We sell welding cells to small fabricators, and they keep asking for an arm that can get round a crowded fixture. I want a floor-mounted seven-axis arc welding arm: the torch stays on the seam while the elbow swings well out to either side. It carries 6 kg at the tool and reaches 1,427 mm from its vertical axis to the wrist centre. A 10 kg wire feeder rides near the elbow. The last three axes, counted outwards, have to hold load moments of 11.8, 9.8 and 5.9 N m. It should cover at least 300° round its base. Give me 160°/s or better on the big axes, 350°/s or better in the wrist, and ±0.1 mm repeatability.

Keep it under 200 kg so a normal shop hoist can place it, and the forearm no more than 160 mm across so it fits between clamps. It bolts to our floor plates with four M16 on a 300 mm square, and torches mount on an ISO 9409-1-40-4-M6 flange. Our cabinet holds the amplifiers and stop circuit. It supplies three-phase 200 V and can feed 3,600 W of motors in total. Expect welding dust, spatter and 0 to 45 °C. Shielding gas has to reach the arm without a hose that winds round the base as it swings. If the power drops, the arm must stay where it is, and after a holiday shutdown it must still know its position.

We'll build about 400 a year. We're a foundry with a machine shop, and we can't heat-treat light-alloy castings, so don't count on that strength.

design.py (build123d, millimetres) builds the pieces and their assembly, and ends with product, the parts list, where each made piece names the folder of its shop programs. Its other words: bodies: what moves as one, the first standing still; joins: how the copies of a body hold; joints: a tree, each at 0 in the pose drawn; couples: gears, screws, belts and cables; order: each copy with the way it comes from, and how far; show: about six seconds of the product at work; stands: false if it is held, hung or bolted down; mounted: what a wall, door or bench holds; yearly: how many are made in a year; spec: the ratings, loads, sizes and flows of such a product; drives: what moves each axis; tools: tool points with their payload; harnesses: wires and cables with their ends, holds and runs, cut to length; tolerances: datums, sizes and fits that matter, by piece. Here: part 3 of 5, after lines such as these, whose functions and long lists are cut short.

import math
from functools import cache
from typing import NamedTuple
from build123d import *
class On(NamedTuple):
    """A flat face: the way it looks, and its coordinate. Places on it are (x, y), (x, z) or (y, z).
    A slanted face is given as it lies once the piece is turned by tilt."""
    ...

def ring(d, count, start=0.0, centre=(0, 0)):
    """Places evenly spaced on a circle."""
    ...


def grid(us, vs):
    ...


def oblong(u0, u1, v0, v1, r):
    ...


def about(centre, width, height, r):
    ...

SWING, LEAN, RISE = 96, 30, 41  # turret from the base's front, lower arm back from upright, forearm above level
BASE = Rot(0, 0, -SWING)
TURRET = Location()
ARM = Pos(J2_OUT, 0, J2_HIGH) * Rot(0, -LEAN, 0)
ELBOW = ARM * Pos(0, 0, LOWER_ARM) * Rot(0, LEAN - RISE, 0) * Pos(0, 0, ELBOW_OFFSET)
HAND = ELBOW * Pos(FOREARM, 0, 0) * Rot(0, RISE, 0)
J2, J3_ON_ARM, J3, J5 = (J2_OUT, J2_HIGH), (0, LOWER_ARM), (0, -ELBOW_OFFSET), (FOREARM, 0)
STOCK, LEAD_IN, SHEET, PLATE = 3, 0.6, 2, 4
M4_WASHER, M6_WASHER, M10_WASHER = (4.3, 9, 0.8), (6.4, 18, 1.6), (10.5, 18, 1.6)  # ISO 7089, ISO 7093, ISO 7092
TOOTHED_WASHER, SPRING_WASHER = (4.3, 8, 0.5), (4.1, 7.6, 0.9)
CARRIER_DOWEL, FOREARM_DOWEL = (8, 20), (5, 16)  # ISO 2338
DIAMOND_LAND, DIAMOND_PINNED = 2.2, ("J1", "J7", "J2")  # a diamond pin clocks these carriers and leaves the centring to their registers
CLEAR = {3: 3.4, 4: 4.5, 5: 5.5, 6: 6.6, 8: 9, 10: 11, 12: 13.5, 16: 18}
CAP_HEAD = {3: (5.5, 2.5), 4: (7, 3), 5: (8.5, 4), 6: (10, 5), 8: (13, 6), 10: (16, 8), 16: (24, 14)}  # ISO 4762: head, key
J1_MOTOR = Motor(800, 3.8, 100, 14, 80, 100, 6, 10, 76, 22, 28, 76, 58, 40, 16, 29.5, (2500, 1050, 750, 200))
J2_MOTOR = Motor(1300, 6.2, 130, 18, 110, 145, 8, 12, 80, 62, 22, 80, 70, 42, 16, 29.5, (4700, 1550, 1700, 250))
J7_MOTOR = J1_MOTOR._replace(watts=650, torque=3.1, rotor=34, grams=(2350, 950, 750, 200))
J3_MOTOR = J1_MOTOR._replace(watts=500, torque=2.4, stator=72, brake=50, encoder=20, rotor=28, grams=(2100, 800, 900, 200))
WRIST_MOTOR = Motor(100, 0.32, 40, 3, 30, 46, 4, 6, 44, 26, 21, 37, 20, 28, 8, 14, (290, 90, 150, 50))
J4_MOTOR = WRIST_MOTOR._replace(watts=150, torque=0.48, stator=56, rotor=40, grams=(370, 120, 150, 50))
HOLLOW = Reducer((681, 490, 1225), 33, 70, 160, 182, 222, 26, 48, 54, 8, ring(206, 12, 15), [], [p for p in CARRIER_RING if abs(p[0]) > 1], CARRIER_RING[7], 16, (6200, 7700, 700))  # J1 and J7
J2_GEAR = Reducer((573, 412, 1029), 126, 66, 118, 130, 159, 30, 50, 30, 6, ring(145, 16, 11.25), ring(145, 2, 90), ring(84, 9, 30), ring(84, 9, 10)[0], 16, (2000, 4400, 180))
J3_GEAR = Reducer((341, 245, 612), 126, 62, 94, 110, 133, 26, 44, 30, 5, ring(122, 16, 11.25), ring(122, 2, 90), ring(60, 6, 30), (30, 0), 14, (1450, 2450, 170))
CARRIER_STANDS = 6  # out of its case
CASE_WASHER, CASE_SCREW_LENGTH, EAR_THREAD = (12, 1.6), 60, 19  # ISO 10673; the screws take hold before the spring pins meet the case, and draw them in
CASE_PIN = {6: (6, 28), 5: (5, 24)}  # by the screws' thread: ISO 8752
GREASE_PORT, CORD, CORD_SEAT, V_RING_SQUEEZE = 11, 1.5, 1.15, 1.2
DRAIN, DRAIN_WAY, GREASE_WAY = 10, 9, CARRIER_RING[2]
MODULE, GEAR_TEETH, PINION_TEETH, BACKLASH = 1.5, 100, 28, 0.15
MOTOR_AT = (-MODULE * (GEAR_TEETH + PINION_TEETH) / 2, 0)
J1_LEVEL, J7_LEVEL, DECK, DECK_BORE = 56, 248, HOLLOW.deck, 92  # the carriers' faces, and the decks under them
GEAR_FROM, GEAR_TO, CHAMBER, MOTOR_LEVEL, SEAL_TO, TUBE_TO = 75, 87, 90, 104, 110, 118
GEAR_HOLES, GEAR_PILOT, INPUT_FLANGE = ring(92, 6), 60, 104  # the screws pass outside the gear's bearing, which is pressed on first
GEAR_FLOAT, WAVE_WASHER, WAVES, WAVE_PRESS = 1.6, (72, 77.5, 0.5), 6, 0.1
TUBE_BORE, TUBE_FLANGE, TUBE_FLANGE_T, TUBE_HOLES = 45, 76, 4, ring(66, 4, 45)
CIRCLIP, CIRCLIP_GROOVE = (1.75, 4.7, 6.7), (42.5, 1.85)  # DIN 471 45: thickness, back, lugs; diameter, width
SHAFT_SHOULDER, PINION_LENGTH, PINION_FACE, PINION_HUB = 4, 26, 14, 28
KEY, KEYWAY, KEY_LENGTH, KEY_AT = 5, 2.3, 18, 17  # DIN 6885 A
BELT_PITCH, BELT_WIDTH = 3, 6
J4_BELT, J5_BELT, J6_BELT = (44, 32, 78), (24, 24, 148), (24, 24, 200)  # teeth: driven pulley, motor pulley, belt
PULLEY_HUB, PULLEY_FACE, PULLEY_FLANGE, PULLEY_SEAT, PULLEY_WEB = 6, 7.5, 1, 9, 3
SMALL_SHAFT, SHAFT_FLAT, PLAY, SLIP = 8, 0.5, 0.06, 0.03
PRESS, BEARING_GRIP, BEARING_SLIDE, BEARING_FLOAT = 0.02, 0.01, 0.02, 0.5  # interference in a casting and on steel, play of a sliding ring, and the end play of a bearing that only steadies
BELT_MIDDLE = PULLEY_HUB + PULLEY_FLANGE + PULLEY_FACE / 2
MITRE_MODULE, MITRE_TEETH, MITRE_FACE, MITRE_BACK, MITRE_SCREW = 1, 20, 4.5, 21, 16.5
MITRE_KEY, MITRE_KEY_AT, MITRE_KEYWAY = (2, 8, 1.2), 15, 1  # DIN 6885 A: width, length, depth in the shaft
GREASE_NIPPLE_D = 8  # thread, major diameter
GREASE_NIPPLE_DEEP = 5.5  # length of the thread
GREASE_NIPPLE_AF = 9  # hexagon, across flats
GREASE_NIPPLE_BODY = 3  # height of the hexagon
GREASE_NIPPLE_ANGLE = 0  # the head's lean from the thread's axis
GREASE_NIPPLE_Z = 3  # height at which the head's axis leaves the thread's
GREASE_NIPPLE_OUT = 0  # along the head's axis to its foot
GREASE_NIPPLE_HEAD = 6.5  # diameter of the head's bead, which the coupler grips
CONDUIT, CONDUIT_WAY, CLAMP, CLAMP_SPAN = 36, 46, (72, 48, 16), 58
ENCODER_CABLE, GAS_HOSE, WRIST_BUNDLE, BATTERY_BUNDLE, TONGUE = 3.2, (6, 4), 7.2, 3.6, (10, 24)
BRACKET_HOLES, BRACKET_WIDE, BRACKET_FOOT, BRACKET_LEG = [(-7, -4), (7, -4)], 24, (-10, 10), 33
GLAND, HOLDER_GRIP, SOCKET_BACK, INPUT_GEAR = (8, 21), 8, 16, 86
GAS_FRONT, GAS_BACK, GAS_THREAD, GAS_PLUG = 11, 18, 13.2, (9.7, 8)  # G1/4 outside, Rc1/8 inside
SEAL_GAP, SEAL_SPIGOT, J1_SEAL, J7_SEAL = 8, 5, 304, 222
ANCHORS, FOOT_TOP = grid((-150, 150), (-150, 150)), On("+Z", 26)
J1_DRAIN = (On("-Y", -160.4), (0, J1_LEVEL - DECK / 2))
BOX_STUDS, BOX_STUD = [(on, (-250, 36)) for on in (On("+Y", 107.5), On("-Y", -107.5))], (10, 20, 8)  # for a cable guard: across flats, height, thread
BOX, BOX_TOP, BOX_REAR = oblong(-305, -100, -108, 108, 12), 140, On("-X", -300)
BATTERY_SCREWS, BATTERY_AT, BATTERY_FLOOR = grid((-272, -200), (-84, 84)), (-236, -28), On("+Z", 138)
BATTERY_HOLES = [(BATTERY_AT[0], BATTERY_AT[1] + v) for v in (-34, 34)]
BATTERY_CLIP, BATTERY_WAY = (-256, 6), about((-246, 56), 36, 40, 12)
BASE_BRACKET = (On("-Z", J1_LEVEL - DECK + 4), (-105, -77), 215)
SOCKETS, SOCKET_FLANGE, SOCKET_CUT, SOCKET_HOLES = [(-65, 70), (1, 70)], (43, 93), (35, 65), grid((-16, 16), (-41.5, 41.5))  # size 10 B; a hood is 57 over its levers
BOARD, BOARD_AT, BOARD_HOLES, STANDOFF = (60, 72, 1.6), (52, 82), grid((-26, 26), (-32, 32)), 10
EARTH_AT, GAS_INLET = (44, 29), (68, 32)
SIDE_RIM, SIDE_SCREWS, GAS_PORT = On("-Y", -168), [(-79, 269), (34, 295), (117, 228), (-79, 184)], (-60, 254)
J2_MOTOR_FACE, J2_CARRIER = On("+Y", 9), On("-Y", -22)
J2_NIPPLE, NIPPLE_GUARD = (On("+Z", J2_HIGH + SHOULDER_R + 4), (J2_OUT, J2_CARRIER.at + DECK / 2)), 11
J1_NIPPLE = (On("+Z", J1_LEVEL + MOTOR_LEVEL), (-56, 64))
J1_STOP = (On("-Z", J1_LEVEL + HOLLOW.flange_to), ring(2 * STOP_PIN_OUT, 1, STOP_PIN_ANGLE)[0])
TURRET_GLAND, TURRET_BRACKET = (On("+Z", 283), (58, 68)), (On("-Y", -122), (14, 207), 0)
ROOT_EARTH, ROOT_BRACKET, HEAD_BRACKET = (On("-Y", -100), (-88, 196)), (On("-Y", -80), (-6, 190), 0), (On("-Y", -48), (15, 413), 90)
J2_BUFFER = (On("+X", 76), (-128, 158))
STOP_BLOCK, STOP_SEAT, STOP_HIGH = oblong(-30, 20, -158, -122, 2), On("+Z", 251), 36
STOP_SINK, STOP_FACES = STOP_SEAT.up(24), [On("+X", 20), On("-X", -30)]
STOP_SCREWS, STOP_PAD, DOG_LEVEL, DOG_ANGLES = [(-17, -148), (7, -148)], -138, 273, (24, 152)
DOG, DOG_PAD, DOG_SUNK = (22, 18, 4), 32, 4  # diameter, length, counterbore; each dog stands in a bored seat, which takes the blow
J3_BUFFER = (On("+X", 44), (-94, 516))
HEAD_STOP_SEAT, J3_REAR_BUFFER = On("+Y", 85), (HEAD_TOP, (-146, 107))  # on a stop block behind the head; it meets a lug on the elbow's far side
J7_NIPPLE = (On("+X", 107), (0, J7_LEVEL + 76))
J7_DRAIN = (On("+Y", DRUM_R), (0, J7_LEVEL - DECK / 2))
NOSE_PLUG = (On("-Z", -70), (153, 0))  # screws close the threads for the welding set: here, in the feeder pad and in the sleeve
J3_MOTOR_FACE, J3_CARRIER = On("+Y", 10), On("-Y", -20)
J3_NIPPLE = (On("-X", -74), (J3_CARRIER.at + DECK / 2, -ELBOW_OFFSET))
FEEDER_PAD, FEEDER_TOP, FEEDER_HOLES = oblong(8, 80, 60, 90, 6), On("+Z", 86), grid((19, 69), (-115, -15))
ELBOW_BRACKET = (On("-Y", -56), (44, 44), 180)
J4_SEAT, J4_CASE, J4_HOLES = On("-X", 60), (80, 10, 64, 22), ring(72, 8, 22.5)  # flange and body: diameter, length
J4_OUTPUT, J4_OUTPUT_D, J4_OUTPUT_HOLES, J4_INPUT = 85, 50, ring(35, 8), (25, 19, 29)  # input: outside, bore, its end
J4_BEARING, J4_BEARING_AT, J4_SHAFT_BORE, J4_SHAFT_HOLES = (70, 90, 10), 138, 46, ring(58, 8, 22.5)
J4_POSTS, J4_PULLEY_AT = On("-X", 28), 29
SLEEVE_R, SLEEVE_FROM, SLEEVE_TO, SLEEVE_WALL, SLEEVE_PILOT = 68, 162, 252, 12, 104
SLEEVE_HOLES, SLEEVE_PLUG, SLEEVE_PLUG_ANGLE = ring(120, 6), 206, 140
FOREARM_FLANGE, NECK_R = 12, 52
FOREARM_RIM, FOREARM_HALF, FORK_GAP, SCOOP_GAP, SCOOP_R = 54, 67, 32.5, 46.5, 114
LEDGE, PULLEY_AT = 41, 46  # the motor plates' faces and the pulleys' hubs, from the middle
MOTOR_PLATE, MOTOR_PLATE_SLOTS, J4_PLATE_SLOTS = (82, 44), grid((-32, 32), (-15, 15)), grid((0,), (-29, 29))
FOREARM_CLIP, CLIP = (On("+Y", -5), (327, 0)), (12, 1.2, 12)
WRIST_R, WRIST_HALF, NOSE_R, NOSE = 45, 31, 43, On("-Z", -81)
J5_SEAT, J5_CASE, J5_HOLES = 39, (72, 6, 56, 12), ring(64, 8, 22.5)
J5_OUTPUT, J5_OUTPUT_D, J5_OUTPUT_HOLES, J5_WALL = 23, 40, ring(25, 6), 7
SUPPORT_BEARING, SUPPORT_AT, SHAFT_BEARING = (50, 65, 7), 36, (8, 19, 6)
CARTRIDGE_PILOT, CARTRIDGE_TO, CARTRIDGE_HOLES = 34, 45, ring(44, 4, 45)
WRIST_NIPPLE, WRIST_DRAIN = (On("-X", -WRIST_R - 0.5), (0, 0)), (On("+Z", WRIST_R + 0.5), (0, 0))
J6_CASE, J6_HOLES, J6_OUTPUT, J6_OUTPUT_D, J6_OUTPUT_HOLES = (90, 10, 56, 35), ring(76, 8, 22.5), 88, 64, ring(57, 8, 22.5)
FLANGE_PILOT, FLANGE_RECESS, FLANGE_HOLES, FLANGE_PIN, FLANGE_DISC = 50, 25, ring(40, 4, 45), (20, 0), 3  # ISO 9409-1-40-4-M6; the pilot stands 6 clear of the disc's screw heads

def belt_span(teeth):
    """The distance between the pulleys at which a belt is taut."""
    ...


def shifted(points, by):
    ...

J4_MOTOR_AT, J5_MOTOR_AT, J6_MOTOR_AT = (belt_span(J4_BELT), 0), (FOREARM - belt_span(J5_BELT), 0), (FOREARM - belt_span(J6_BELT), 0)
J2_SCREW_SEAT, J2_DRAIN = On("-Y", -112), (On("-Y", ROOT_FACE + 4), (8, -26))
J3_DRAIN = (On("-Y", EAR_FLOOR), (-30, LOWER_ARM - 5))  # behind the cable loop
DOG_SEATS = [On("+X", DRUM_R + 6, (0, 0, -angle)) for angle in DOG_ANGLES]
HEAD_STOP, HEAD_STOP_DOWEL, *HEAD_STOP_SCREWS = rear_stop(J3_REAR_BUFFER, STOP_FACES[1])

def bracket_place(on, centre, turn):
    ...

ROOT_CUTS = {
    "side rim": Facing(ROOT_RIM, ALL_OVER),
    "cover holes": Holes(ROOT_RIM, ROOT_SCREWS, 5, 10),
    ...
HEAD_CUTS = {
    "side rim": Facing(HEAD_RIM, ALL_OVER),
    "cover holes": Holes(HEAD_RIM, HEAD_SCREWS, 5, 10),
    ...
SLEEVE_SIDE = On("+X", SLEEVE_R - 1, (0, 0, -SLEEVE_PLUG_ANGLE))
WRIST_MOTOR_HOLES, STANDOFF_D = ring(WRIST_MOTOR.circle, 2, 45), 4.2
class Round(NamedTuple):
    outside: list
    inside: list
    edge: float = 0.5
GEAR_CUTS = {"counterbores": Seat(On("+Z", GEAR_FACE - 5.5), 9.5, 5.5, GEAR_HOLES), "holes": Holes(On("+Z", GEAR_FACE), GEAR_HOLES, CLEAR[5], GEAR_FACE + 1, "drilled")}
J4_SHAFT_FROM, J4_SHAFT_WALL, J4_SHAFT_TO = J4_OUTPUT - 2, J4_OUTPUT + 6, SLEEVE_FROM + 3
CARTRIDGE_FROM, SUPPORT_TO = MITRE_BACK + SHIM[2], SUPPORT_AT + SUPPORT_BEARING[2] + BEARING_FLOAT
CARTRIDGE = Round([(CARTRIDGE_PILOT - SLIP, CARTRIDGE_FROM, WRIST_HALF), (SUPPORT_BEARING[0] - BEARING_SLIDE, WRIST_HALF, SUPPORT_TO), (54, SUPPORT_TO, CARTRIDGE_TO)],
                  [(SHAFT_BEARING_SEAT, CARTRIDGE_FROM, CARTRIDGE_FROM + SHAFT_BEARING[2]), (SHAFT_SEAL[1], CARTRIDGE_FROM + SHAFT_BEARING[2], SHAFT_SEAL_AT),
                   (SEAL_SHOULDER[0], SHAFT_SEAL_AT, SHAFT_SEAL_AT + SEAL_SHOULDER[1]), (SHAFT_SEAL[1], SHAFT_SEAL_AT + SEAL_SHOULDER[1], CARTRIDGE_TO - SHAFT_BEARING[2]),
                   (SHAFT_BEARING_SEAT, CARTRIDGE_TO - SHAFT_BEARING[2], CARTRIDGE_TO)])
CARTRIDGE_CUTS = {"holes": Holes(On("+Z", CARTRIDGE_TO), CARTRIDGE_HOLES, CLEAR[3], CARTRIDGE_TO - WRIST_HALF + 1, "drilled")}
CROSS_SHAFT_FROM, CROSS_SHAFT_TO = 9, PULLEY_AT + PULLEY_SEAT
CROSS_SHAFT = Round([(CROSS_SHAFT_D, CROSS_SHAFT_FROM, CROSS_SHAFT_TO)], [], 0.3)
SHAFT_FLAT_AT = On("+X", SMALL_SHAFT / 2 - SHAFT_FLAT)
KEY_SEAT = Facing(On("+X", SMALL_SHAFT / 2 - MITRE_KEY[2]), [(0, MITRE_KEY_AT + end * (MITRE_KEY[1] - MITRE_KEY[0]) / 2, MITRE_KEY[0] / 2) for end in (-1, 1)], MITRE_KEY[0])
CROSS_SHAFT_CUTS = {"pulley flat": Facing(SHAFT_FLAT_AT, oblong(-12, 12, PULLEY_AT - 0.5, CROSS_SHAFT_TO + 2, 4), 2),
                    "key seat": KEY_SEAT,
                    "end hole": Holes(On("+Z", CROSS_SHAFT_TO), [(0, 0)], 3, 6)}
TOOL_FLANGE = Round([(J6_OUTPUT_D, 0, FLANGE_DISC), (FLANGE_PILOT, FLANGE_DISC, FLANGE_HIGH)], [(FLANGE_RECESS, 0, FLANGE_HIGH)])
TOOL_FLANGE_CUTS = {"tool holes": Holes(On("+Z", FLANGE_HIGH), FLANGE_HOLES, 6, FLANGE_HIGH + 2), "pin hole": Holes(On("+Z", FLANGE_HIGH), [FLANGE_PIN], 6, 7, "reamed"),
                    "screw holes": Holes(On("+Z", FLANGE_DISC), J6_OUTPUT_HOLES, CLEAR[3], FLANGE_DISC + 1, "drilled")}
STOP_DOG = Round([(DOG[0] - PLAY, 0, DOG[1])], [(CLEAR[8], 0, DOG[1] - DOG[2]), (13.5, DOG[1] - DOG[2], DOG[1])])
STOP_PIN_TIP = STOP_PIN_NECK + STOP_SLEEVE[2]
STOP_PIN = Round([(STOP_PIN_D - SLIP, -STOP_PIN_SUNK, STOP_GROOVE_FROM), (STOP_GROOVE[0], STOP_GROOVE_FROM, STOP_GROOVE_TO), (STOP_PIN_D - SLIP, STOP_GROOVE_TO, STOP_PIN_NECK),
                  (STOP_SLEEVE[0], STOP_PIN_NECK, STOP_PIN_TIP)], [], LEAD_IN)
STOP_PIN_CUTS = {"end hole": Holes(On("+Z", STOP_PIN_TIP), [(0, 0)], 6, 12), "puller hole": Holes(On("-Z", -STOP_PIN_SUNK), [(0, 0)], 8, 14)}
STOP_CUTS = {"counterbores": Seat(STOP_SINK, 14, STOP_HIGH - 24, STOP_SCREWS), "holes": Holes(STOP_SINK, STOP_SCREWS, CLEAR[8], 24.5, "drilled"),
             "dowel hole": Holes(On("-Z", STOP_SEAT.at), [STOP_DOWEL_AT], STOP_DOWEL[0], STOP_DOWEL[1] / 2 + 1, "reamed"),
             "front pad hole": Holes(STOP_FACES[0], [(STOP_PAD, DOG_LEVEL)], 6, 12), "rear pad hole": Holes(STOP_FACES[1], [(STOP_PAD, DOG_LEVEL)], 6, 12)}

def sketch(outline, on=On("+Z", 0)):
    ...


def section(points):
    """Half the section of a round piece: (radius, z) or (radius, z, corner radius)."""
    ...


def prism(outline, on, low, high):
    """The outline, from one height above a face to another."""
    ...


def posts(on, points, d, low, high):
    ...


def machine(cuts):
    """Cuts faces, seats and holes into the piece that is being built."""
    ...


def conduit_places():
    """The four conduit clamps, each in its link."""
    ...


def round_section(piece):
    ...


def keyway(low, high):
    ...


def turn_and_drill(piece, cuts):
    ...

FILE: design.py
def make_bevel_cartridge():
    return turn_and_drill(CARTRIDGE, CARTRIDGE_CUTS)


def make_cross_shaft():
    return turn_and_drill(CROSS_SHAFT, CROSS_SHAFT_CUTS)


def make_tool_flange():
    return turn_and_drill(TOOL_FLANGE, TOOL_FLANGE_CUTS)


def make_stop_dog():
    return turn_and_drill(STOP_DOG, {})


def make_stop_pin():
    return turn_and_drill(STOP_PIN, STOP_PIN_CUTS)


def make_stop_block():
    with BuildPart() as block:
        extrude(sketch(STOP_BLOCK, STOP_SEAT), STOP_HIGH)
        machine(STOP_CUTS)
    return block.part


# ================================================================ servo motors: the flange's face on z = 0, the shaft toward -z
FLOOR = On("+Z", 0)


def bought_round(points, *holes):
    """A round bought part; holes are (points, diameter, from, to)."""
    with BuildPart() as part:
        revolve(section(points), Axis.Z)
        for hole in holes:
            add(posts(FLOOR, *hole), mode=Mode.SUBTRACT)
    return part.part


def motor_holes(motor):
    return WRIST_MOTOR_HOLES if motor.small else ring(motor.circle, 4, 45)


def motor_frame(motor, low, high):
    """A length of the motor's body, with its corners relieved for the screws."""
    near = motor.circle / 2 * math.sqrt(0.5) - CAP_HEAD[motor.screw][0] / 2 - 1
    corner = prism(oblong(near, 200, near, 200, CAP_HEAD[motor.screw][0] / 2 + 1), FLOOR, low, high)
    return prism(about((0, 0), motor.side, motor.side, motor.corner), FLOOR, low, high).cut(*(Rot(0, 0, a) * corner for a in range(0, 360, 90)))


def motor_sockets(motor):
    """The mouths of the power and the encoder socket, which look along -y, and their plugs."""
    outside = motor in (J2_MOTOR, J3_MOTOR)
    y = {J2_MOTOR: 36, J3_MOTOR: 10}.get(motor, 2)
    return {"power": ((motor.side / 2 + (13 if outside else 5), y, motor.stator + motor.brake / 2), "M17 6" if outside else "Micro-Fit 2x3" if motor.small else "Mini-Fit 2x3"),
            "encoder": ((motor.encoder_d / 2 + (11 if outside else 5), 2, motor.stator + motor.brake + motor.encoder / 2), "M12 8" if outside else "Micro-Fit 2x4")}


def add_socket(motor, which):
    (x, y, z), plug = motor_sockets(motor)[which]
    wide, high, deep = {"M17 6": (21.4, 21.4, 10), "M12 8": (15.4, 15.4, 9), "Mini-Fit 2x3": (14.2, 10, 9), "Micro-Fit 2x3": (10.3, 7.3, 6), "Micro-Fit 2x4": (13.3, 7.3, 6)}[plug]
    mouth = On("-Y", y)
    add(prism(oblong(x - high / 2 - 8, x + high / 2 + 1.5, z - wide / 2 - 1.5, z + wide / 2 + 1.5, 1.5), mouth, -deep - 3, 0))
    if wide == high:
        add(posts(mouth, [(x, z)], wide, -deep, 0), mode=Mode.SUBTRACT)
        add(posts(mouth, [(x, z)], wide - 7, -deep, 0))  # the insert
    else:
        add(prism(about((x, z), high, wide, 0.3), mouth, -deep, 0), mode=Mode.SUBTRACT)


def journal(motor):
    return motor.shaft_d / 2 + 2


@cache
def make_motor_stator(motor):
    r, gap, start = journal(motor) + PLAY / 2, motor.rotor_d / 2 + 0.5, (motor.stator - motor.rotor) / 2
    with BuildPart() as stator:
        extrude(sketch(about((0, 0), motor.side, motor.side, motor.corner)), motor.stator if motor is J2_MOTOR else motor.flange)
        add(motor_frame(motor, motor.flange, motor.stator))
        add(posts(FLOOR, [(0, 0)], motor.pilot - SLIP, -2.5 if motor.small else -3.5, 0))
        add(posts(FLOOR, motor_holes(motor), CLEAR[motor.screw], 0, motor.flange), mode=Mode.SUBTRACT)
        add(posts(FLOOR, motor_holes(motor), CAP_HEAD[motor.screw][0] + 1.5, motor.flange, motor.stator), mode=Mode.SUBTRACT)
        revolve(section([(0, -3), (r, -3), (r, start - 0.1), (gap, start - 0.1), (gap, start + motor.rotor + 0.1), (r, start + motor.rotor + 0.1), (r, motor.stator), (0, motor.stator)]), Axis.Z, mode=Mode.SUBTRACT)
    return stator.part


@cache
def make_motor_rotor(motor):
    r, core, start, disc = journal(motor), motor.rotor_d / 2, (motor.stator - motor.rotor) / 2, motor.stator + 3
    shaft, end, small = motor.shaft_d / 2, motor.stator + motor.brake + 5, motor.small
    with BuildPart() as rotor:
        revolve(section([(0, -motor.shaft), (shaft - 0.4, -motor.shaft), (shaft, 0.4 - motor.shaft), (shaft, -SHAFT_SHOULDER), (r, -SHAFT_SHOULDER), (r, start), (core, start), (core, start + motor.rotor),
                         (r, start + motor.rotor), (r, disc), (core, disc), (core, disc + 3), (r, disc + 3), (r, end), (0, end)]), Axis.Z)
        add(posts(FLOOR, [(0, 0)], 3 if small else 6, -motor.shaft, (7 if small else 16) - motor.shaft), mode=Mode.SUBTRACT)
        if small:
            add(prism(oblong(-6, 6, -20, -SHAFT_SHOULDER - 0.5, 0.5), SHAFT_FLAT_AT, 0, 2), mode=Mode.SUBTRACT)
        else:
            add(make_key(), mode=Mode.SUBTRACT)
    return rotor.part


@cache
def make_motor_brake(motor):
    with BuildPart() as brake:
        add(motor_frame(motor, motor.stator, motor.stator + motor.brake))
        add_socket(motor, "power")
        add(posts(FLOOR, [(0, 0)], motor.rotor_d + 2, motor.stator, motor.stator + 6.3), mode=Mode.SUBTRACT)  # room for the friction disc
        add(posts(FLOOR, [(0, 0)], 2 * journal(motor) + 1, motor.stator, motor.stator + motor.brake), mode=Mode.SUBTRACT)
    return brake.part


@cache
def make_motor_encoder(motor):
    low, r = motor.stator + motor.brake, journal(motor) + 1
    with BuildPart() as encoder:
        revolve(section([(r, low), (motor.encoder_d / 2, low), (motor.encoder_d / 2, low + motor.encoder, 1.5), (0, low + motor.encoder), (0, low + 6), (r, low + 6)]), Axis.Z)
        add_socket(motor, "encoder")
    return encoder.part


@cache
def make_key():
    """DIN 6885 A 5 x 5 x 18, where it lies in a motor's shaft."""
    reach = (KEY_LENGTH - KEY) / 2
    return prism([(0, -KEY_AT - reach, KEY / 2), (0, -KEY_AT + reach, KEY / 2)], On("+X", J1_MOTOR.shaft_d / 2), -3, KEY - 3)


# ================================================================ cycloidal reducers: the carrier's face on z = 0
def make_reducer_case(gear):
    r, body, flange, top = gear.carrier / 2 + PLAY / 2, (gear.body - SLIP) / 2, gear.flange / 2, gear.length
    shield = [(r, top)] if gear is HOLLOW else [(7, top), (7, 56.5), (11.5, 56.5), (11.5, top - 3.5), (r, top - 3.5)]
    race = [(r, top - 12), (r + 3, top - 12), (r + 3, 14), (r, 14)]  # the two angular contact bearings
    holes = gear.case_screw if gear is J2_GEAR else CLEAR[gear.case_screw]
    pins = [([p], CASE_PIN[gear.case_screw][0], gear.flange_from, gear.flange_to) for p in gear.case_pins]
    return bought_round([(r, CARRIER_STANDS), (body - 1, CARRIER_STANDS), (body, CARRIER_STANDS + 1), (body, gear.flange_from), (flange, gear.flange_from), (flange, gear.flange_to),
                         (body, gear.flange_to), (body, top - 8), (body - 2, top - 6), (body - 2, top), *shield, *race], (gear.case_holes, holes, gear.flange_from, gear.flange_to), *pins)


def make_reducer_carrier(gear):
    r, bore, top = (gear.carrier - SLIP) / 2, gear.bore / 2, gear.length - 4
    inside = [(33.05, top), (33.05, 58.05), (38.05, 58.05), (38.05, 47.95), (bore, 47.95)] if gear is HOLLOW else [(12.1, top), (12.1, 12), (bore, 12)]
    return bought_round([(bore, 0), (r - 0.5, 0), (r, 0.5), (r, 14.05), (r + 3, 14.05), (r + 3, top - 8.05), (r, top - 8.05), (r, top), *inside],
                        (gear.carrier_holes, 10, 0, 22), ([gear.dowel], CARRIER_DOWEL[0], 0, 12), *([(TUBE_HOLES, 4, 0, 8), ([GREASE_WAY], 7, 0, top)] if gear is HOLLOW else []))


def make_hollow_reducer_input():
    bore, pilot = HOLLOW.bore / 2, (GEAR_PILOT - SLIP) / 2
    return bought_round([(bore, 48), (38, 48), (38, 58), (33, 58), (33, GEAR_FROM - 8), (INPUT_FLANGE / 2, GEAR_FROM - 8), (INPUT_FLANGE / 2, GEAR_FROM),
                         (pilot, GEAR_FROM), (pilot, GEAR_FROM + 3), (bore, GEAR_FROM + 3)], (GEAR_HOLES, 5, GEAR_FROM - 8, GEAR_FROM))


def make_input_gear():
    """A coaxial reducer's input gear, where it sits on the motor's shaft."""
    end, bore, seat = -INPUT_GEAR, J2_MOTOR.shaft_d / 2, -J2_MOTOR.shaft - 0.5
    with BuildPart() as gear:
        revolve(section([(3.3, end), (12, end), (12, end + 12), (8, end + 16), (8, seat - 10), (PINION_HUB / 2, seat - 6), (PINION_HUB / 2, -SHAFT_SHOULDER),
                         (bore, -SHAFT_SHOULDER), (bore, seat), (3.3, seat)]), Axis.Z)
        add(keyway(seat, 0), mode=Mode.SUBTRACT)
    return gear.part


# ================================================================ strain wave units: z is the link's own coordinate along the axis
def make_j4_reducer_case():
    flange, thick, body, length = J4_CASE
    seat, shaft, out = J4_SEAT.at, J4_INPUT[0] / 2 + 0.03, J4_OUTPUT_D / 2 + 0.03
    return bought_round([(shaft, seat - thick), (flange / 2, seat - thick), (flange / 2, seat), ((body - SLIP) / 2, seat), ((body - SLIP) / 2, seat + length), (out, seat + length),
                         (out, seat + 18), (out + 3, seat + 18), (out + 3, seat + 11), (out, seat + 11), (out, seat - 4), (shaft, seat - 4)], (J4_HOLES, CLEAR[3], seat - thick, seat))


def make_j4_reducer_output():
    seat, r, bore = J4_SEAT.at, (J4_OUTPUT_D - SLIP) / 2, J4_INPUT[1] / 2
    return bought_round([(22.1, seat - 3), (r, seat - 3), (r, seat + 11.05), (r + 3, seat + 11.05), (r + 3, seat + 17.95), (r, seat + 17.95), (r, J4_OUTPUT), (bore, J4_OUTPUT),
                         (bore, seat + 4.1), (22.1, seat + 4.1)], (J4_OUTPUT_HOLES, 4, J4_OUTPUT - 8, J4_OUTPUT))


def make_j4_wave_generator():
    outside, bore, end = J4_INPUT
    seat = J4_SEAT.at
    return bought_round([(bore / 2, end, 1), (outside / 2, end), (outside / 2, seat - 3.95), (22, seat - 3.95), (22, seat + 4), (bore / 2, seat + 4)])


def make_j5_reducer_case():
    flange, thick, body, length = J5_CASE
    shaft, out, low = SMALL_SHAFT / 2 + 0.03, J5_OUTPUT_D / 2 + 0.03, J5_SEAT - length
    return bought_round([(out, low), ((body - SLIP) / 2, low), ((body - SLIP) / 2, J5_SEAT), (flange / 2, J5_SEAT), (flange / 2, J5_SEAT + thick), (shaft, J5_SEAT + thick), (shaft, J5_SEAT + 1),
                         (out, J5_SEAT + 1), (out, low + 6), (out + 3, low + 6), (out + 3, low + 2), (out, low + 2)], (J5_HOLES, CLEAR[3], J5_SEAT, J5_SEAT + thick))


def make_j5_reducer_output():
    r, low = (J5_OUTPUT_D - SLIP) / 2, J5_SEAT - J5_CASE[3]
    return bought_round([(0, J5_OUTPUT), (r, J5_OUTPUT), (r, low + 2.05), (r + 3, low + 2.05), (r + 3, low + 5.95), (r, low + 5.95), (r, J5_SEAT), (19.1, J5_SEAT), (19.1, low + 5.9), (0, low + 5.9)],
                        (J5_OUTPUT_HOLES, 4, J5_OUTPUT, J5_OUTPUT + 7))


def make_j5_wave_generator():
    r, low = SMALL_SHAFT / 2, J5_SEAT - J5_CASE[3] + 6
    with BuildPart() as generator:
        revolve(section([(0, low), (19, low), (19, J5_SEAT + 0.95), (r, J5_SEAT + 0.95), (r, CROSS_SHAFT_TO), (0, CROSS_SHAFT_TO)]), Axis.Z)
        machine({name: CROSS_SHAFT_CUTS[name] for name in ("pulley flat", "end hole")})
    return generator.part


def make_j6_reducer_case():
    flange, thick, body, length = J6_CASE
    seat, shaft, out = -NOSE.at, SMALL_SHAFT / 2 + 0.03, J6_OUTPUT_D / 2 + 0.5
    return bought_round([(shaft, 24), (11, 24), (11, seat - length), ((body - SLIP) / 2, seat - length), ((body - SLIP) / 2, seat), (flange / 2, seat), (flange / 2, seat + thick, 1), (out, seat + thick),
                         (out, seat + 1.5), (22.03, seat + 1.5), (22.03, seat - 3), (25.03, seat - 3), (25.03, seat - 11), (22.03, seat - 11), (22.03, seat - 28), (shaft, seat - 28)],
                        (J6_HOLES, CLEAR[4], seat, seat + thick), (J6_HOLES, 7.5, seat + thick - 4, seat + thick))


def make_j6_reducer_output():
    seat, pilot = -NOSE.at, (FLANGE_RECESS - SLIP) / 2
    return bought_round([(0, seat - 19.9), (21.1, seat - 19.9), (21.1, seat - 27), (22, seat - 27), (22, seat - 10.95), (25, seat - 10.95), (25, seat - 3.05), (22, seat - 3.05), (22, seat + 1.8),
                         (J6_OUTPUT_D / 2, seat + 1.8), (J6_OUTPUT_D / 2, J6_OUTPUT), (pilot, J6_OUTPUT), (pilot, J6_OUTPUT + 3), (0, J6_OUTPUT + 3)], (J6_OUTPUT_HOLES, 3, seat, J6_OUTPUT))


def make_j6_wave_generator():
    r, seat = SMALL_SHAFT / 2, -NOSE.at
    with BuildPart() as generator:
        revolve(section([(0, CROSS_SHAFT_FROM), (r, CROSS_SHAFT_FROM), (r, CARTRIDGE_FROM), (6.5, CARTRIDGE_FROM), (6.5, 23.7), (r, 23.7),
                         (r, seat - 27.95), (21, seat - 27.95), (21, seat - 20), (0, seat - 20)]), Axis.Z)
        machine({"key seat": KEY_SEAT})
    return generator.part


# ================================================================ belts, pulleys and mitre gears
def pitch_radius(teeth):
    return teeth * BELT_PITCH / math.tau


@cache
def make_pulley(teeth):
    """An HTD 3M pulley, its hub on z = 0. The largest is bored for the hollow J4 input; the others have a D bore and an end screw."""
    r, length, hollow = pitch_radius(teeth) - 0.38, PULLEY_HUB + PULLEY_FACE + 2 * PULLEY_FLANGE, teeth == J4_BELT[0]
    with BuildPart() as pulley:
        with BuildSketch(Plane.XY.offset(PULLEY_HUB + PULLEY_FLANGE)):
            Circle(r)
            with PolarLocations(r - 0.3, teeth):
                Circle(1, mode=Mode.SUBTRACT)
        extrude(amount=PULLEY_FACE)
        add([*posts(FLOOR, [(0, 0)], 2 * r + 3.5, PULLEY_HUB, PULLEY_HUB + PULLEY_FLANGE), *posts(FLOOR, [(0, 0)], 2 * r + 3.5, length - PULLEY_FLANGE, length),
             *posts(FLOOR, [(0, 0)], 35 if hollow else 14, 0, PULLEY_HUB)])
        if hollow:
            Hole(J4_INPUT[0] / 2)
            add([*posts(On("+X", 0), [(0, PULLEY_HUB / 2)], 3, 0, r), *posts(On("+Y", 0), [(0, PULLEY_HUB / 2)], 3, 0, r)], mode=Mode.SUBTRACT)
        else:
            with BuildSketch():
                Circle(SMALL_SHAFT / 2)
                split(bisect_by=SHAFT_FLAT_AT.plane(), keep=Keep.BOTTOM)
            extrude(amount=PULLEY_SEAT, mode=Mode.SUBTRACT)
            with Locations((0, 0, length)):
                CounterBoreHole(CLEAR[3] / 2, 4, length - PULLEY_SEAT - PULLEY_WEB)
    return pulley.part


def make_belt(teeth):
    """An HTD 3M belt round its driven pulley at the origin and the motor's pulley on +x."""
    big, small, span = pitch_radius(teeth[0]), pitch_radius(teeth[1]), belt_span(teeth)
    lean = math.asin((big - small) / span)
    wrap, run = big * (math.pi / 2 + lean), span * math.cos(lean)

    def point(along, depth):
        turn = math.pi - along / big if along < wrap else math.pi / 2 - lean - max(along - wrap - run, 0) / small
        share = min(max((along - wrap) / run, 0), 1)
        r = big + (small - big) * share - depth
        return span * share + r * math.cos(turn), r * math.sin(turn)

    half = [point(k * BELT_PITCH + u, depth) for k in range(teeth[2] // 2) for u, depth in ((0.45, 1.45), (0.9, 0.35), (2.1, 0.35), (2.55, 1.45))]
    inside = Wire.make_polygon(half + [(x, -y) for x, y in reversed(half)])
    with BuildPart() as belt:
        extrude(Face(sketch([(0, 0, big + 0.8), (span, 0, small + 0.8)]).outer_wire(), [inside]), BELT_WIDTH / 2, both=True)
    return belt.part

@cache
def make_mitre_gear():
    """A stock mitre gear, module 1, 20 teeth, its apex at the origin."""
    r, lean = MITRE_MODULE * MITRE_TEETH / 2, math.sqrt(0.5)
    toe = 1 - MITRE_FACE * lean / r
    heel = [(r + rise * lean, side * half, r - rise * lean) for side in (-1, 1) for rise, half in ((-1.6, 0.92), (-0.6, 0.88), (0, 0.73), (1, 0.28))[::-side]]
    tooth = Solid.make_loft([Wire.make_polygon([Vector(p) * size for p in heel]) for size in (1, toe)], ruled=True)
    root = (r - 1.25 * lean, r + 1.25 * lean)
    with BuildPart() as gear:
        revolve(section([(SMALL_SHAFT / 2, CROSS_SHAFT_FROM), (4.6, CROSS_SHAFT_FROM), (root[0] * toe, root[1] * toe), root, (8, 2 * r - 8), (8, MITRE_BACK - 1), (5.5, MITRE_BACK - 1),
                         (5.5, MITRE_BACK), (SMALL_SHAFT / 2, MITRE_BACK)]), Axis.Z)
        with PolarLocations(0, MITRE_TEETH):
            add(tooth)
        add(posts(On("+X", 0), [(0, MITRE_SCREW)], 3, 0, r), mode=Mode.SUBTRACT)
        add(prism(oblong(0, SMALL_SHAFT / 2 + MITRE_KEYWAY, -MITRE_KEY[0] / 2, MITRE_KEY[0] / 2, 0.1), FLOOR, 0, MITRE_BACK), mode=Mode.SUBTRACT)
    return gear.part


@cache
def make_mitre_key():
    return prism(KEY_SEAT.outline, KEY_SEAT.on, 0, KEY_SEAT.rise)


# ================================================================ bearings, seals and fittings
def make_bearing_outer(size):
    bore, outside, width = size
    middle, ball = (bore + outside) / 4, (outside - bore) / 8
    with BuildPart() as outer:
        revolve(section([(middle + ball / 2, 0), (outside / 2, 0, 0.3), (outside / 2, width, 0.3), (middle + ball / 2, width)]), Axis.Z)
        add(posts(FLOOR, [(0, 0)], 2 * (middle + ball) + PLAY, width / 2 - ball - 0.03, width / 2 + ball + 0.03), mode=Mode.SUBTRACT)
    return outer.part


def make_bearing_inner(size):
    """The inner ring, with its caged balls drawn as one rib"""
    bore, outside, width = size
    middle, ball = (bore + outside) / 4, (outside - bore) / 8
    land, low, high = middle - ball / 2, width / 2 - ball, width / 2 + ball
    return bought_round([(bore / 2, 0, 0.5), (land, 0), (land, low), (middle + ball, low), (middle + ball, high), (land, high), (land, width), (bore / 2, width, 0.5)])


def make_lip_seal(size):
    """A rotary shaft seal, DIN 3760 A, its air side on z = 0."""
    r, room, width = size[0] / 2, (size[1] - size[0]) / 2, size[2]
    case = [(0.93, 0), (1, 0.1), (1, 0.9), (0.93, 1), (0.74, 1), (0.72, 0.28)]
    lip = [(0.3, 0.28), (0.3, 0.56), (0.38, 0.7), (0.36, 0.88), (0.23, 0.95), (0, 0.72), (0.2, 0.28), (0.22, 0)]
    return bought_round([(r + a * room, b * width) for a, b in case] + [(r + a * width, b * width) for a, b in lip])


def make_dust_seal(bore):
    """A V-ring, stretched onto its spigot; its lip is drawn free, and the track above presses it down."""
    r, free = bore / 2, SEAL_GAP + V_RING_SQUEEZE
    return bought_round([(r, 0), (r + 5.5, 0), (r + 5.5, 3.5), (r + 2, 4.5), (r + 5.5, free - 1.2), (r + 5.5, free), (r + 4.5, free), (r, SEAL_SPIGOT)])


@cache
def make_o_ring(bore):
    return Solid.make_torus((bore + CORD) / 2, CORD / 2)


def hexagon(across, low, high):
    return Solid.extrude(Face(Wire.make_polygon([(u, v, low) for u, v in ring(across / math.cos(math.pi / 6), 6)])), (0, 0, high - low))


@cache
def make_cap_screw(m, length):
    head, key = CAP_HEAD[m]
    with BuildPart() as screw:
        revolve(section([(0, -length), (m / 2 - 0.4, -length), (m / 2, 0.4 - length), (m / 2, 0), (head / 2, 0), (head / 2, 0.9 * m), (head / 2 - 0.1 * m, m), (0, m)]), Axis.Z)
        add(hexagon(key, 0.45 * m, m), mode=Mode.SUBTRACT)
    return screw.part


@cache
def make_case_screw():
    """A cap screw with its captive washer, whose underside lies on z = 0."""
    d, thick = CASE_WASHER
    with BuildPart() as screw:
        Cylinder(d / 2, thick, align=(Align.CENTER, Align.CENTER, Align.MIN))
        with Locations((0, 0, thick)):
            add(make_cap_screw(J2_GEAR.case_screw, CASE_SCREW_LENGTH))
    return screw.part


def make_anchor_bolt():
    return make_cap_screw(16, FOOT_TOP.at + 3)  # an M16 x 55, drawn without the 26 mm that lie in the floor plate


@cache
def make_hexagon_screw():
    with BuildPart() as screw:
        add(hexagon(18, 0, 7.5))
        revolve(section([(0, 0), (11, 0), (11, 6.3), (9, 7.5), (0, 7.5)]), Axis.Z, mode=Mode.INTERSECT)
        revolve(section([(0, -20), (5.4, -20), (6, -19.4), (6, 0), (0, 0)]), Axis.Z)
    return screw.part


@cache
def make_dowel(d, length):
    return turn_and_drill(Round([(d, 0, length)], [], d / 10), {})


@cache
def make_spring_pin(d, length):
    """ISO 8752, as it sits in its hole; its slot lies on y, square to the load."""
    with BuildPart() as pin:
        revolve(round_section(Round([(d, 0, length)], [], d / 10)), Axis.Z)
        Hole(0.3 * d)
        Box(d / 10, d, length, align=(Align.CENTER, Align.MIN, Align.MIN), mode=Mode.SUBTRACT)
    return pin.part


@cache
def make_diamond_pin():
    """Its head bears on two lands, which lie on y."""
    d, length = CARRIER_DOWEL
    shank, head, land = (d + PRESS) / 2, (d - SLIP) / 2, DIAMOND_LAND / 2
    ridge = land + d / 2 * math.tan(math.radians(30))
    with BuildPart() as pin:
        revolve(section([(0, 0), (shank - LEAD_IN, 0), (shank, LEAD_IN), (shank, length / 2), (head, length / 2), (head, length - 2), (head - LEAD_IN, length), (0, length)]), Axis.Z)
        with BuildSketch(Plane.XY.offset(length / 2)) as relief:
            Circle(d)
            Polygon((ridge, 0), (land, d / 2), (-land, d / 2), (-ridge, 0), (-land, -d / 2), (land, -d / 2), align=None, mode=Mode.SUBTRACT)
        extrude(relief.sketch, length / 2, mode=Mode.SUBTRACT)
    return pin.part


@cache
def make_box_stud():
    across, high, deep = BOX_STUD
    with BuildPart() as stud:
        add([hexagon(across, 0, high), *posts(FLOOR, [(0, 0)], 6, -deep, 0)])
        add(posts(FLOOR, [(0, 0)], 6, high / 2, high), mode=Mode.SUBTRACT)
    return stud.part


@cache
def make_button_screw():
    with BuildPart() as screw:
        revolve(section([(0, -10), (2, -10), (2, 0), (3.8, 0), (3.8, 0.4), (2.8, 2.2, 1.5), (0, 2.2)]), Axis.Z)
        add(hexagon(2.5, 0.9, 2.2), mode=Mode.SUBTRACT)
    return screw.part


def make_set_screw(m, length):
    with BuildPart() as screw:
        add(posts(FLOOR, [(0, 0)], m, -length, 0))
        add(hexagon(m / 2, -length / 2, 0), mode=Mode.SUBTRACT)
    return screw.part


@cache
def make_washer(bore, outside, thickness):
    return bought_round([(bore / 2, 0), (outside / 2, 0), (outside / 2, thickness), (bore / 2, thickness)])


def make_spring_washer():
    """DIN 127 B, pressed flat."""
    with BuildPart() as washer:
        add(make_washer(*SPRING_WASHER))
        Box(SPRING_WASHER[1], 0.4, SPRING_WASHER[2], align=(Align.MIN, Align.CENTER, Align.MIN), mode=Mode.SUBTRACT)
    return washer.part


def make_toothed_washer():
    """DIN 6798 A, pressed flat."""
    with BuildPart() as washer:
        add(make_washer(*TOOTHED_WASHER))
        with PolarLocations(TOOTHED_WASHER[1] / 2, 11):
            Box(2, 0.4, 2 * TOOTHED_WASHER[2], mode=Mode.SUBTRACT)
    return washer.part


@cache
def make_wave_washer():
    """Its crests press on the bearing below and the seat's floor above."""
    (bore, outside, thick), steps = WAVE_WASHER, 8
    rise = GEAR_FLOAT + 2 * WAVE_PRESS - thick
    strip = section([(bore / 2, 0), (outside / 2, 0), (outside / 2, thick), (bore / 2, thick)]).outer_wire()
    wave = Solid.make_loft([Rot(0, 0, 360 * k / steps / WAVES) * Pos(0, 0, rise * math.sin(math.pi * k / steps) ** 2 - WAVE_PRESS) * strip for k in range(steps + 1)])
    with BuildPart() as washer:
        with PolarLocations(0, WAVES):
            add(wave)
    return washer.part


def make_circlip():
    (thick, back, lug), r = CIRCLIP, CIRCLIP_GROOVE[0] / 2
    with BuildPart() as circlip:
        with BuildSketch():
            with Locations((-1, 0)):
                Circle(r + back - 1)
            with PolarLocations(r + lug / 2 - 0.1, 2, -12, 48):
                Circle(lug / 2)
                Circle(1.25, mode=Mode.SUBTRACT)
            Circle(r, mode=Mode.SUBTRACT)
            Rectangle(2 * r, 5, align=(Align.MIN, Align.CENTER), mode=Mode.SUBTRACT)
        extrude(amount=thick)
    return circlip.part


def make_buffer(d, high, stud, stud_length):
    return bought_round([(0, -stud_length), (stud / 2, -stud_length), (stud / 2, 0), (d / 2, 0), (d / 2, high, d / 10), (0, high)])


def make_grease_nipple():
    lean = math.radians(GREASE_NIPPLE_ANGLE)
    along = (math.sin(lean), 0, math.cos(lean))
    with BuildPart() as nipple:
        Cylinder(GREASE_NIPPLE_D / 2, GREASE_NIPPLE_DEEP, align=(Align.CENTER, Align.CENTER, Align.MAX))
        chamfer(nipple.edges().group_by(Axis.Z)[0], 0.6)
        with BuildSketch():
            RegularPolygon(GREASE_NIPPLE_AF / 2, 6, major_radius=False, rotation=30)  # a flat faces +x
        extrude(amount=GREASE_NIPPLE_BODY)
        with BuildSketch(Plane(origin=(0, 0, GREASE_NIPPLE_Z), x_dir=(along[2], 0, -along[0]), z_dir=(0, -1, 0))):  # half the head
            f = GREASE_NIPPLE_OUT
            Polygon((0, 0), (3, 0), (3, f), (2.45, f + 1.4), (2.45, f + 2.8), (GREASE_NIPPLE_HEAD / 2, f + 3.8), (GREASE_NIPPLE_HEAD / 2, f + 4.9), (1.6, f + 7.5), (0, f + 7.5), align=None)
        revolve(axis=Axis((0, 0, GREASE_NIPPLE_Z), along))
        with Locations(Plane(origin=(0, 0, GREASE_NIPPLE_Z), x_dir=(along[2], 0, -along[0]), z_dir=along).offset(GREASE_NIPPLE_OUT + 7.5)):
            Cylinder(1, 1, mode=Mode.SUBTRACT)
            with Locations((0, 0, -0.9)):
                Sphere(0.9)  # the ball that closes it
        with Locations((0, 0, -GREASE_NIPPLE_DEEP)):
            Cylinder(1.25, GREASE_NIPPLE_DEEP + GREASE_NIPPLE_Z, align=(Align.CENTER, Align.CENTER, Align.MIN), mode=Mode.SUBTRACT)
    return nipple.part


def make_cable_gland():
    with BuildPart() as gland:
        revolve(section([(0, -8), (10, -8), (10, 6), (11.5, 6), (11.5, GLAND[1], 4), (0, GLAND[1])]), Axis.Z)
        add([hexagon(24, 0, 4), hexagon(24, 7, 15)])
        Hole(GLAND[0] / 2)
    return gland.part


def make_gas_port():
    """A brass bulkhead union for the shielding gas; a plug closes it until the welding set is connected."""
    with BuildPart() as port:
        add([hexagon(21, 0, 9), *posts(FLOOR, [(0, 0)], GAS_THREAD, -10, GAS_FRONT), *posts(FLOOR, [(0, 0)], 11, -GAS_BACK, -10)])
        Hole(GAS_HOSE[1] / 2)
        add(posts(FLOOR, [(0, 0)], GAS_PLUG[0], 1, GAS_FRONT), mode=Mode.SUBTRACT)
    return port.part


def make_gas_port_nut():
    with BuildPart() as nut:
        add(hexagon(17, 0, 4))
        Hole(GAS_THREAD / 2)
    return nut.part


def make_conduit_clamp(tapped):
    """A polyamide block that closes round the conduit: with two nuts for screws from the cover, or counterbored for screws into the casting.
    Its two hinged halves are drawn as one"""
    wide, high, thick = CLAMP
    top, holes = On("-Y", -high / 2), ring(CLAMP_SPAN, 2)
    with BuildPart() as clamp:
        extrude(sketch(oblong(-wide / 2, wide / 2, -high / 2 + (0 if tapped else 0.5), high / 2, 3)), thick / 2, both=True)
        Hole(CONDUIT / 2)
        add(posts(top, holes, 5, -12, 0) if tapped else posts(top, holes, CLEAR[5], -high, 0) + posts(top, holes, 9.5, HOLDER_GRIP - high, 0), mode=Mode.SUBTRACT)
    return clamp.part


def make_cable_clip(bore):
    """A P-clip with its screw at the origin; the wires run along x."""
    wide, thick, reach = CLIP
    eye, side = (reach, thick + bore / 2), On("+X", -wide / 2)
    with BuildPart() as clip:
        extrude(sketch(oblong(-wide / 2, reach + 1, 0, 2 * thick, 0.5), side), wide)
        add(posts(side, [eye], bore + 2, 0, wide))
        add([*posts(side, [eye], bore, 0, wide), *posts(FLOOR, [(0, 0)], CLEAR[4], 0, 2 * thick)], mode=Mode.SUBTRACT)
    return clip.part


def make_base_socket():
    """A size 10 B bulkhead housing with its insert and four latch pins."""
    with BuildPart() as socket:
        extrude(sketch(about((0, 0), *SOCKET_FLANGE, 4)), 5)
        extrude(sketch(about((0, 0), 42, 73, 5)), 28)
        extrude(sketch(about((0, 0), SOCKET_CUT[0] - 1, SOCKET_CUT[1] - 1, 3)), -SOCKET_BACK)
        add(prism(about((0, 0), 35, 66, 3), FLOOR, 16, 28), mode=Mode.SUBTRACT)
        add([pin for way in ("+X", "-X") for pin in posts(On(way, 0), grid((-20, 20), (17,)), 6, 20, 26)])
        add(posts(FLOOR, grid(range(-10, 11, 4), range(-21, 22, 7)), 1.6, 16, 24))
        add(posts(FLOOR, SOCKET_HOLES, CLEAR[4], 0, 5), mode=Mode.SUBTRACT)
    return socket.part


def make_battery():
    """Three AA lithium cells in a closed holder with two ears."""
    with BuildPart() as battery:
        extrude(sketch(about((0, 0), 56, 50, 3)), 18)
        extrude(sketch(about((0, 0), 16, 80, 6)), SHEET)
        with Locations(*shifted(BATTERY_HOLES, (-BATTERY_AT[0], -BATTERY_AT[1]))):
            Hole(CLEAR[4] / 2)
    return battery.part


# ================================================================ where everything sits
def on_face(link, on, points):
    return [link * on.place(*p) for p in points]


def lift(z):
    return Pos(0, 0, z)


FLIP = Rot(180, 0, 0)
HOLLOW_AT = {"J1": TURRET * lift(J1_LEVEL), "J7": ARM * lift(J7_LEVEL)}
CARRIER_AT = {"J1": BASE * lift(J1_LEVEL) * Rot(0, 0, 180), "J7": HOLLOW_AT["J7"], "J2": TURRET * J2_CARRIER.place(*J2), "J3": ELBOW * J3_CARRIER.place(*J3)}
REDUCERS = {"J1": HOLLOW, "J7": HOLLOW, "J2": J2_GEAR, "J3": J3_GEAR}
DOWEL_AT = {axis: CARRIER_AT[axis] * Plane((*gear.dowel, -CARRIER_DOWEL[1] / 2), (*gear.dowel, 0), (0, 0, 1)).location for axis, gear in REDUCERS.items()}
CASE_AT = {"J2": ARM * J2_CARRIER.place(), "J3": ARM * J3_CARRIER.place(*J3_ON_ARM)}
J4_AXIS = ELBOW * On("+X", 0).place()
J5_AXIS, J5_ON_WRIST, J5_NEAR = ELBOW * On("+Y", 0).place(*J5), HAND * On("+Y", 0).place(), ELBOW * On("-Y", 0).place(*J5)
CARTRIDGE_AT = HAND * On("-Y", 0).place()
CROSS_AXIS = J5_NEAR
J6_AXIS = HAND * FLIP
J6_INPUT_AT = J6_AXIS * Rot(0, 0, 180 / MITRE_TEETH - RISE)
PLATE_AT = {"J4": ELBOW * J4_POSTS.up(PLATE).place(*J4_MOTOR_AT) * FLIP, "J5": ELBOW * On("+Y", LEDGE).place(*J5_MOTOR_AT), "J6": ELBOW * On("-Y", -LEDGE).place(*J6_MOTOR_AT)}
MOTORS = {"J1": J1_MOTOR, "J2": J2_MOTOR, "J7": J7_MOTOR, "J3": J3_MOTOR, "J4": J4_MOTOR, "J5": WRIST_MOTOR, "J6": WRIST_MOTOR}
MOTOR_PLACE = {**{axis: at * Pos(*MOTOR_AT, MOTOR_LEVEL) * Rot(0, 0, 90) for axis, at in HOLLOW_AT.items()},
               "J2": TURRET * J2_MOTOR_FACE.place(*J2) * Rot(0, 0, 180), "J3": ELBOW * J3_MOTOR_FACE.place(*J3) * Rot(0, 0, -90),
               **{axis: at * FLIP * Rot(0, 0, 180 if axis == "J4" else -90) for axis, at in PLATE_AT.items()}}
ROTOR_AT = {axis: at * Rot(0, 0, 180 / PINION_TEETH if axis in HOLLOW_AT else 0) for axis, at in MOTOR_PLACE.items()}
PINION_AT = [ROTOR_AT[axis] * lift(-SHAFT_SHOULDER - PINION_LENGTH) for axis in HOLLOW_AT]
MOTOR_PULLEY_AT = {axis: ROTOR_AT[axis] * FLIP * lift(WRIST_MOTOR.shaft - PULLEY_SEAT) for axis in PLATE_AT}
PULLEY_PLACE = {"J4": J4_AXIS * lift(J4_PULLEY_AT), "J5": J5_AXIS * lift(PULLEY_AT), "J6": CROSS_AXIS * lift(PULLEY_AT)}
BELT_AT = {axis: at * lift(BELT_MIDDLE) * Rot(0, 0, 0 if axis == "J4" else 180) for axis, at in PULLEY_PLACE.items()}
CLAMP_AT = {name: link * conduit_places()[name] for name, link in (("turret", TURRET), ("root", ARM), ("head", ARM), ("elbow", ELBOW))}
BRACKET_AT = {body: link * bracket_place(*seat) for body, link, seat in (("base", BASE, BASE_BRACKET), ("turret", TURRET, TURRET_BRACKET), ("arm root", ARM, ROOT_BRACKET),
                                                                         ("arm head", ARM, HEAD_BRACKET), ("elbow", ELBOW, ELBOW_BRACKET))}
CLIP_AT = ELBOW * FOREARM_CLIP[0].place(*FOREARM_CLIP[1]) * Rot(0, 0, 180)
BATTERY_CLIP_AT = BASE * BATTERY_FLOOR.place(*BATTERY_CLIP)
DOG_AT = [ARM * seat.place(0, DOG_LEVEL) for seat in DOG_SEATS]
STOP_PIN_AT = TURRET * J1_STOP[0].place(*J1_STOP[1])
BUFFERS = [J2_BUFFER, *((face, (STOP_PAD, DOG_LEVEL)) for face in STOP_FACES), J3_BUFFER, J3_REAR_BUFFER]
STOPS_AT = [ARM, ARM * HEAD_STOP]
NIPPLES = [(TURRET, J1_NIPPLE), (TURRET, J2_NIPPLE), (ARM, J7_NIPPLE), (ELBOW, J3_NIPPLE), (HAND, WRIST_NIPPLE)]
DRAINS = [(ARM, J2_DRAIN), (ARM, J3_DRAIN), (BASE, J1_DRAIN), (ARM, J7_DRAIN), (HAND, WRIST_DRAIN)]
GAS_AT = [TURRET * SIDE_RIM.up(SHEET).place(*GAS_PORT), BASE * BOX_REAR.up(PLATE).place(*GAS_INLET)]
MITRES_AT = [CROSS_AXIS, J6_INPUT_AT]
COVER_AT = [ELBOW * On("-Y", -FOREARM_RIM).place(), ELBOW * On("+Y", FOREARM_RIM).place()]
PLATE_INSIDE = On("+X", BOX_REAR.at)
BOARD_PLACE = BASE * PLATE_INSIDE.up(STANDOFF - PLATE).place(*BOARD_AT)
# O-rings by what they seal: bore, body, place
O_RINGS = {axis + " motor": (MOTORS[axis].pilot + 1, body, MOTOR_PLACE[axis] * lift(-CORD_SEAT / 2)) for axis, body in (("J1", "turret"), ("J2", "turret"), ("J7", "arm head"), ("J3", "elbow"))}
O_RINGS |= {axis + " case": (gear.body + 1, body, (HOLLOW_AT | CASE_AT)[axis] * lift(gear.flange_to + CORD_SEAT / 2))
            for axis, gear, body in (("J1", HOLLOW, "turret"), ("J2", J2_GEAR, "arm root"), ("J7", HOLLOW, "arm head"), ("J3", J3_GEAR, "arm head"))}
O_RINGS |= {"cartridge": (CARTRIDGE_PILOT + 1, "wrist", CARTRIDGE_AT * lift(WRIST_HALF - CORD_SEAT / 2)), "J6 case": (J6_CASE[2] + 1, "wrist", HAND * lift(NOSE.at + CORD_SEAT / 2))}
# Hardened washers spread the load of the carrier screws whose heads bear on aluminium.
CARRIER_HEADS_AT = {axis: on_face(CARRIER_AT[axis], On("-Z", -gear.deck), gear.carrier_holes) for axis, gear in REDUCERS.items()}
CARRIER_WASHERS = {"J7": range(1, 9), "J3": range(9, 15)}
CARRIER_SCREWS_AT = {axis: [at * lift(M10_WASHER[2] * (axis in CARRIER_WASHERS)) for at in places] for axis, places in CARRIER_HEADS_AT.items()}
CASE_SCREWS_AT = on_face(ARM, J2_SCREW_SEAT, J2_GEAR.case_holes)
CASE_PINS_AT = {axis: on_face(ARM, holes.on.up(-holes.depth), holes.points) for axis, holes in (("J2", ROOT_CUTS["case pin holes"]), ("J3", HEAD_CUTS["case pin holes"]))}
SLOT_WASHERS_AT = {axis: on_face(at, On("-Z", 0), J4_PLATE_SLOTS) if axis == "J4" else on_face(at, FLOOR.up(PLATE), MOTOR_PLATE_SLOTS) for axis, at in PLATE_AT.items()}
EARTHS_AT = {"base": BASE * PLATE_INSIDE.place(*EARTH_AT), "arm root": ARM * ROOT_EARTH[0].place(*ROOT_EARTH[1])}
LUGS_AT = [at * lift(TOOTHED_WASHER[2]) for at in EARTHS_AT.values()]
SHAFT_BEARINGS_AT = [CARTRIDGE_AT * lift(z) for z in (CARTRIDGE_FROM, CARTRIDGE_TO - SHAFT_BEARING[2])]

# Cap screws by what they fasten: thread, length, body, places.
SCREWS = {}
for (axis, at), below, above, pinion in zip(HOLLOW_AT.items(), ("base", "arm root"), ("turret", "arm head"), PINION_AT):
    SCREWS |= {axis + " carrier": (10, 35, below, CARRIER_SCREWS_AT[axis]),
               axis + " tube": (4, 10, below, on_face(CARRIER_AT[axis], On("-Z", -TUBE_FLANGE_T), TUBE_HOLES)),
               axis + " case": (8, 40, above, on_face(at, On("-Z", HOLLOW.flange_from), HOLLOW.case_holes)),
               axis + " gear": (5, 12, axis + " input", on_face(at * lift(GEAR_FROM), GEAR_CUTS["counterbores"].on, GEAR_HOLES)),
               axis + " pinion": (6, 12, axis + " rotor", [pinion * FLIP * lift(M6_WASHER[2])]),
               axis + " motor": (6, 20, above, on_face(MOTOR_PLACE[axis], FLOOR.up(J1_MOTOR.flange), motor_holes(J1_MOTOR)))}
for axis, holder, motor_length in (("J2", "turret", 25), ("J3", "elbow", 20)):
    SCREWS |= {axis + " carrier": (10, 35, holder, CARRIER_SCREWS_AT[axis]),
               axis + " pinion": (6, 70, axis + " rotor", [ROTOR_AT[axis] * FLIP * lift(INPUT_GEAR)]),
               axis + " motor": (MOTORS[axis].screw, motor_length, holder, on_face(MOTOR_PLACE[axis], FLOOR.up(MOTORS[axis].flange), motor_holes(MOTORS[axis])))}
for axis, holder in (("J4", "elbow"), ("J5", "forearm"), ("J6", "forearm")):
    SCREWS |= {axis + " motor": (4, 10, holder, on_face(MOTOR_PLACE[axis], FLOOR.up(WRIST_MOTOR.flange), WRIST_MOTOR_HOLES)),
               axis + " plate": (4, 12, holder, [at * lift(M4_WASHER[2]) for at in SLOT_WASHERS_AT[axis]]),
               axis + " pinion": (3, 8, axis + " rotor", [MOTOR_PULLEY_AT[axis] * lift(PULLEY_SEAT + PULLEY_WEB)])}
SCREWS |= {name + " bracket": (4, 10, name, on_face(at, FLOOR.up(SHEET), BRACKET_HOLES)) for name, at in BRACKET_AT.items()}
SCREWS |= {name + " clamp": (5, 10, name, on_face(CLAMP_AT[name], On("-Y", -CLAMP[1] / 2 - SHEET), ring(CLAMP_SPAN, 2))) for name in ("turret", "elbow")}
SCREWS |= {name + " clamp": (5, 20, "arm " + name, on_face(CLAMP_AT[name], On("-Y", CLAMP[1] / 2 - HOLDER_GRIP), ring(CLAMP_SPAN, 2))) for name in ("root", "head")}
SCREWS |= {
    "J3 case": (J3_GEAR.case_screw, 35, "arm head", on_face(CASE_AT["J3"], On("-Z", J3_GEAR.flange_from), J3_GEAR.case_holes)),
    "J4 case": (3, 16, "elbow", on_face(ELBOW, J4_SEAT.up(J4_CASE[1]), J4_HOLES)),
    "J4 shaft": (4, 12, "forearm", on_face(J4_AXIS, FLOOR.up(J4_SHAFT_WALL), J4_OUTPUT_HOLES)),
    "sleeve": (5, 16, "forearm", on_face(J4_AXIS, FLOOR.up(SLEEVE_FROM + SLEEVE_WALL), J4_SHAFT_HOLES)),
    "forearm": (6, 25, "forearm", on_face(J4_AXIS, FLOOR.up(SLEEVE_TO + FOREARM_FLANGE), SLEEVE_HOLES)),
    "sleeve plug": (5, 6, "forearm", [J4_AXIS * SLEEVE_SIDE.place(0, SLEEVE_PLUG)]),
    "nose plug": (5, 6, "elbow", on_face(ELBOW, NOSE_PLUG[0], [NOSE_PLUG[1]])),
    "feeder plugs": (6, 10, "elbow", on_face(ELBOW, FEEDER_TOP, FEEDER_HOLES)),
    "clip": (4, 10, "forearm", [CLIP_AT * lift(2 * CLIP[1])]),
    "J5 case": (3, 12, "forearm", on_face(J5_AXIS, FLOOR.up(J5_SEAT + J5_CASE[1]), J5_HOLES)),
    "J5 output": (4, 12, "wrist", on_face(HAND, On("-Y", J5_OUTPUT - J5_WALL), J5_OUTPUT_HOLES)),
    "J5 pulley": (3, 8, "J5 input", [PULLEY_PLACE["J5"] * lift(PULLEY_SEAT + PULLEY_WEB)]),
    "J6 pulley": (3, 8, "cross shaft", [PULLEY_PLACE["J6"] * lift(PULLEY_SEAT + PULLEY_WEB)]),
    "cartridge": (3, 20, "wrist", on_face(CARTRIDGE_AT, FLOOR.up(CARTRIDGE_TO), CARTRIDGE_HOLES)),
    "J6 case": (4, 12, "wrist", on_face(HAND, NOSE.up(J6_CASE[1] - 4), J6_HOLES)),
    "flange": (3, 8, "flange", on_face(J6_AXIS, FLOOR.up(J6_OUTPUT + FLANGE_DISC), J6_OUTPUT_HOLES)),
    "stop pin": (6, 12, "turret", [STOP_PIN_AT * lift(STOP_PIN_TIP + M6_WASHER[2])]),
    "front dog": (8, 25, "arm head", [DOG_AT[0] * lift(DOG[1] - DOG[2])]),
    "rear dog": (8, 25, "arm head", [DOG_AT[1] * lift(DOG[1] - DOG[2])]),
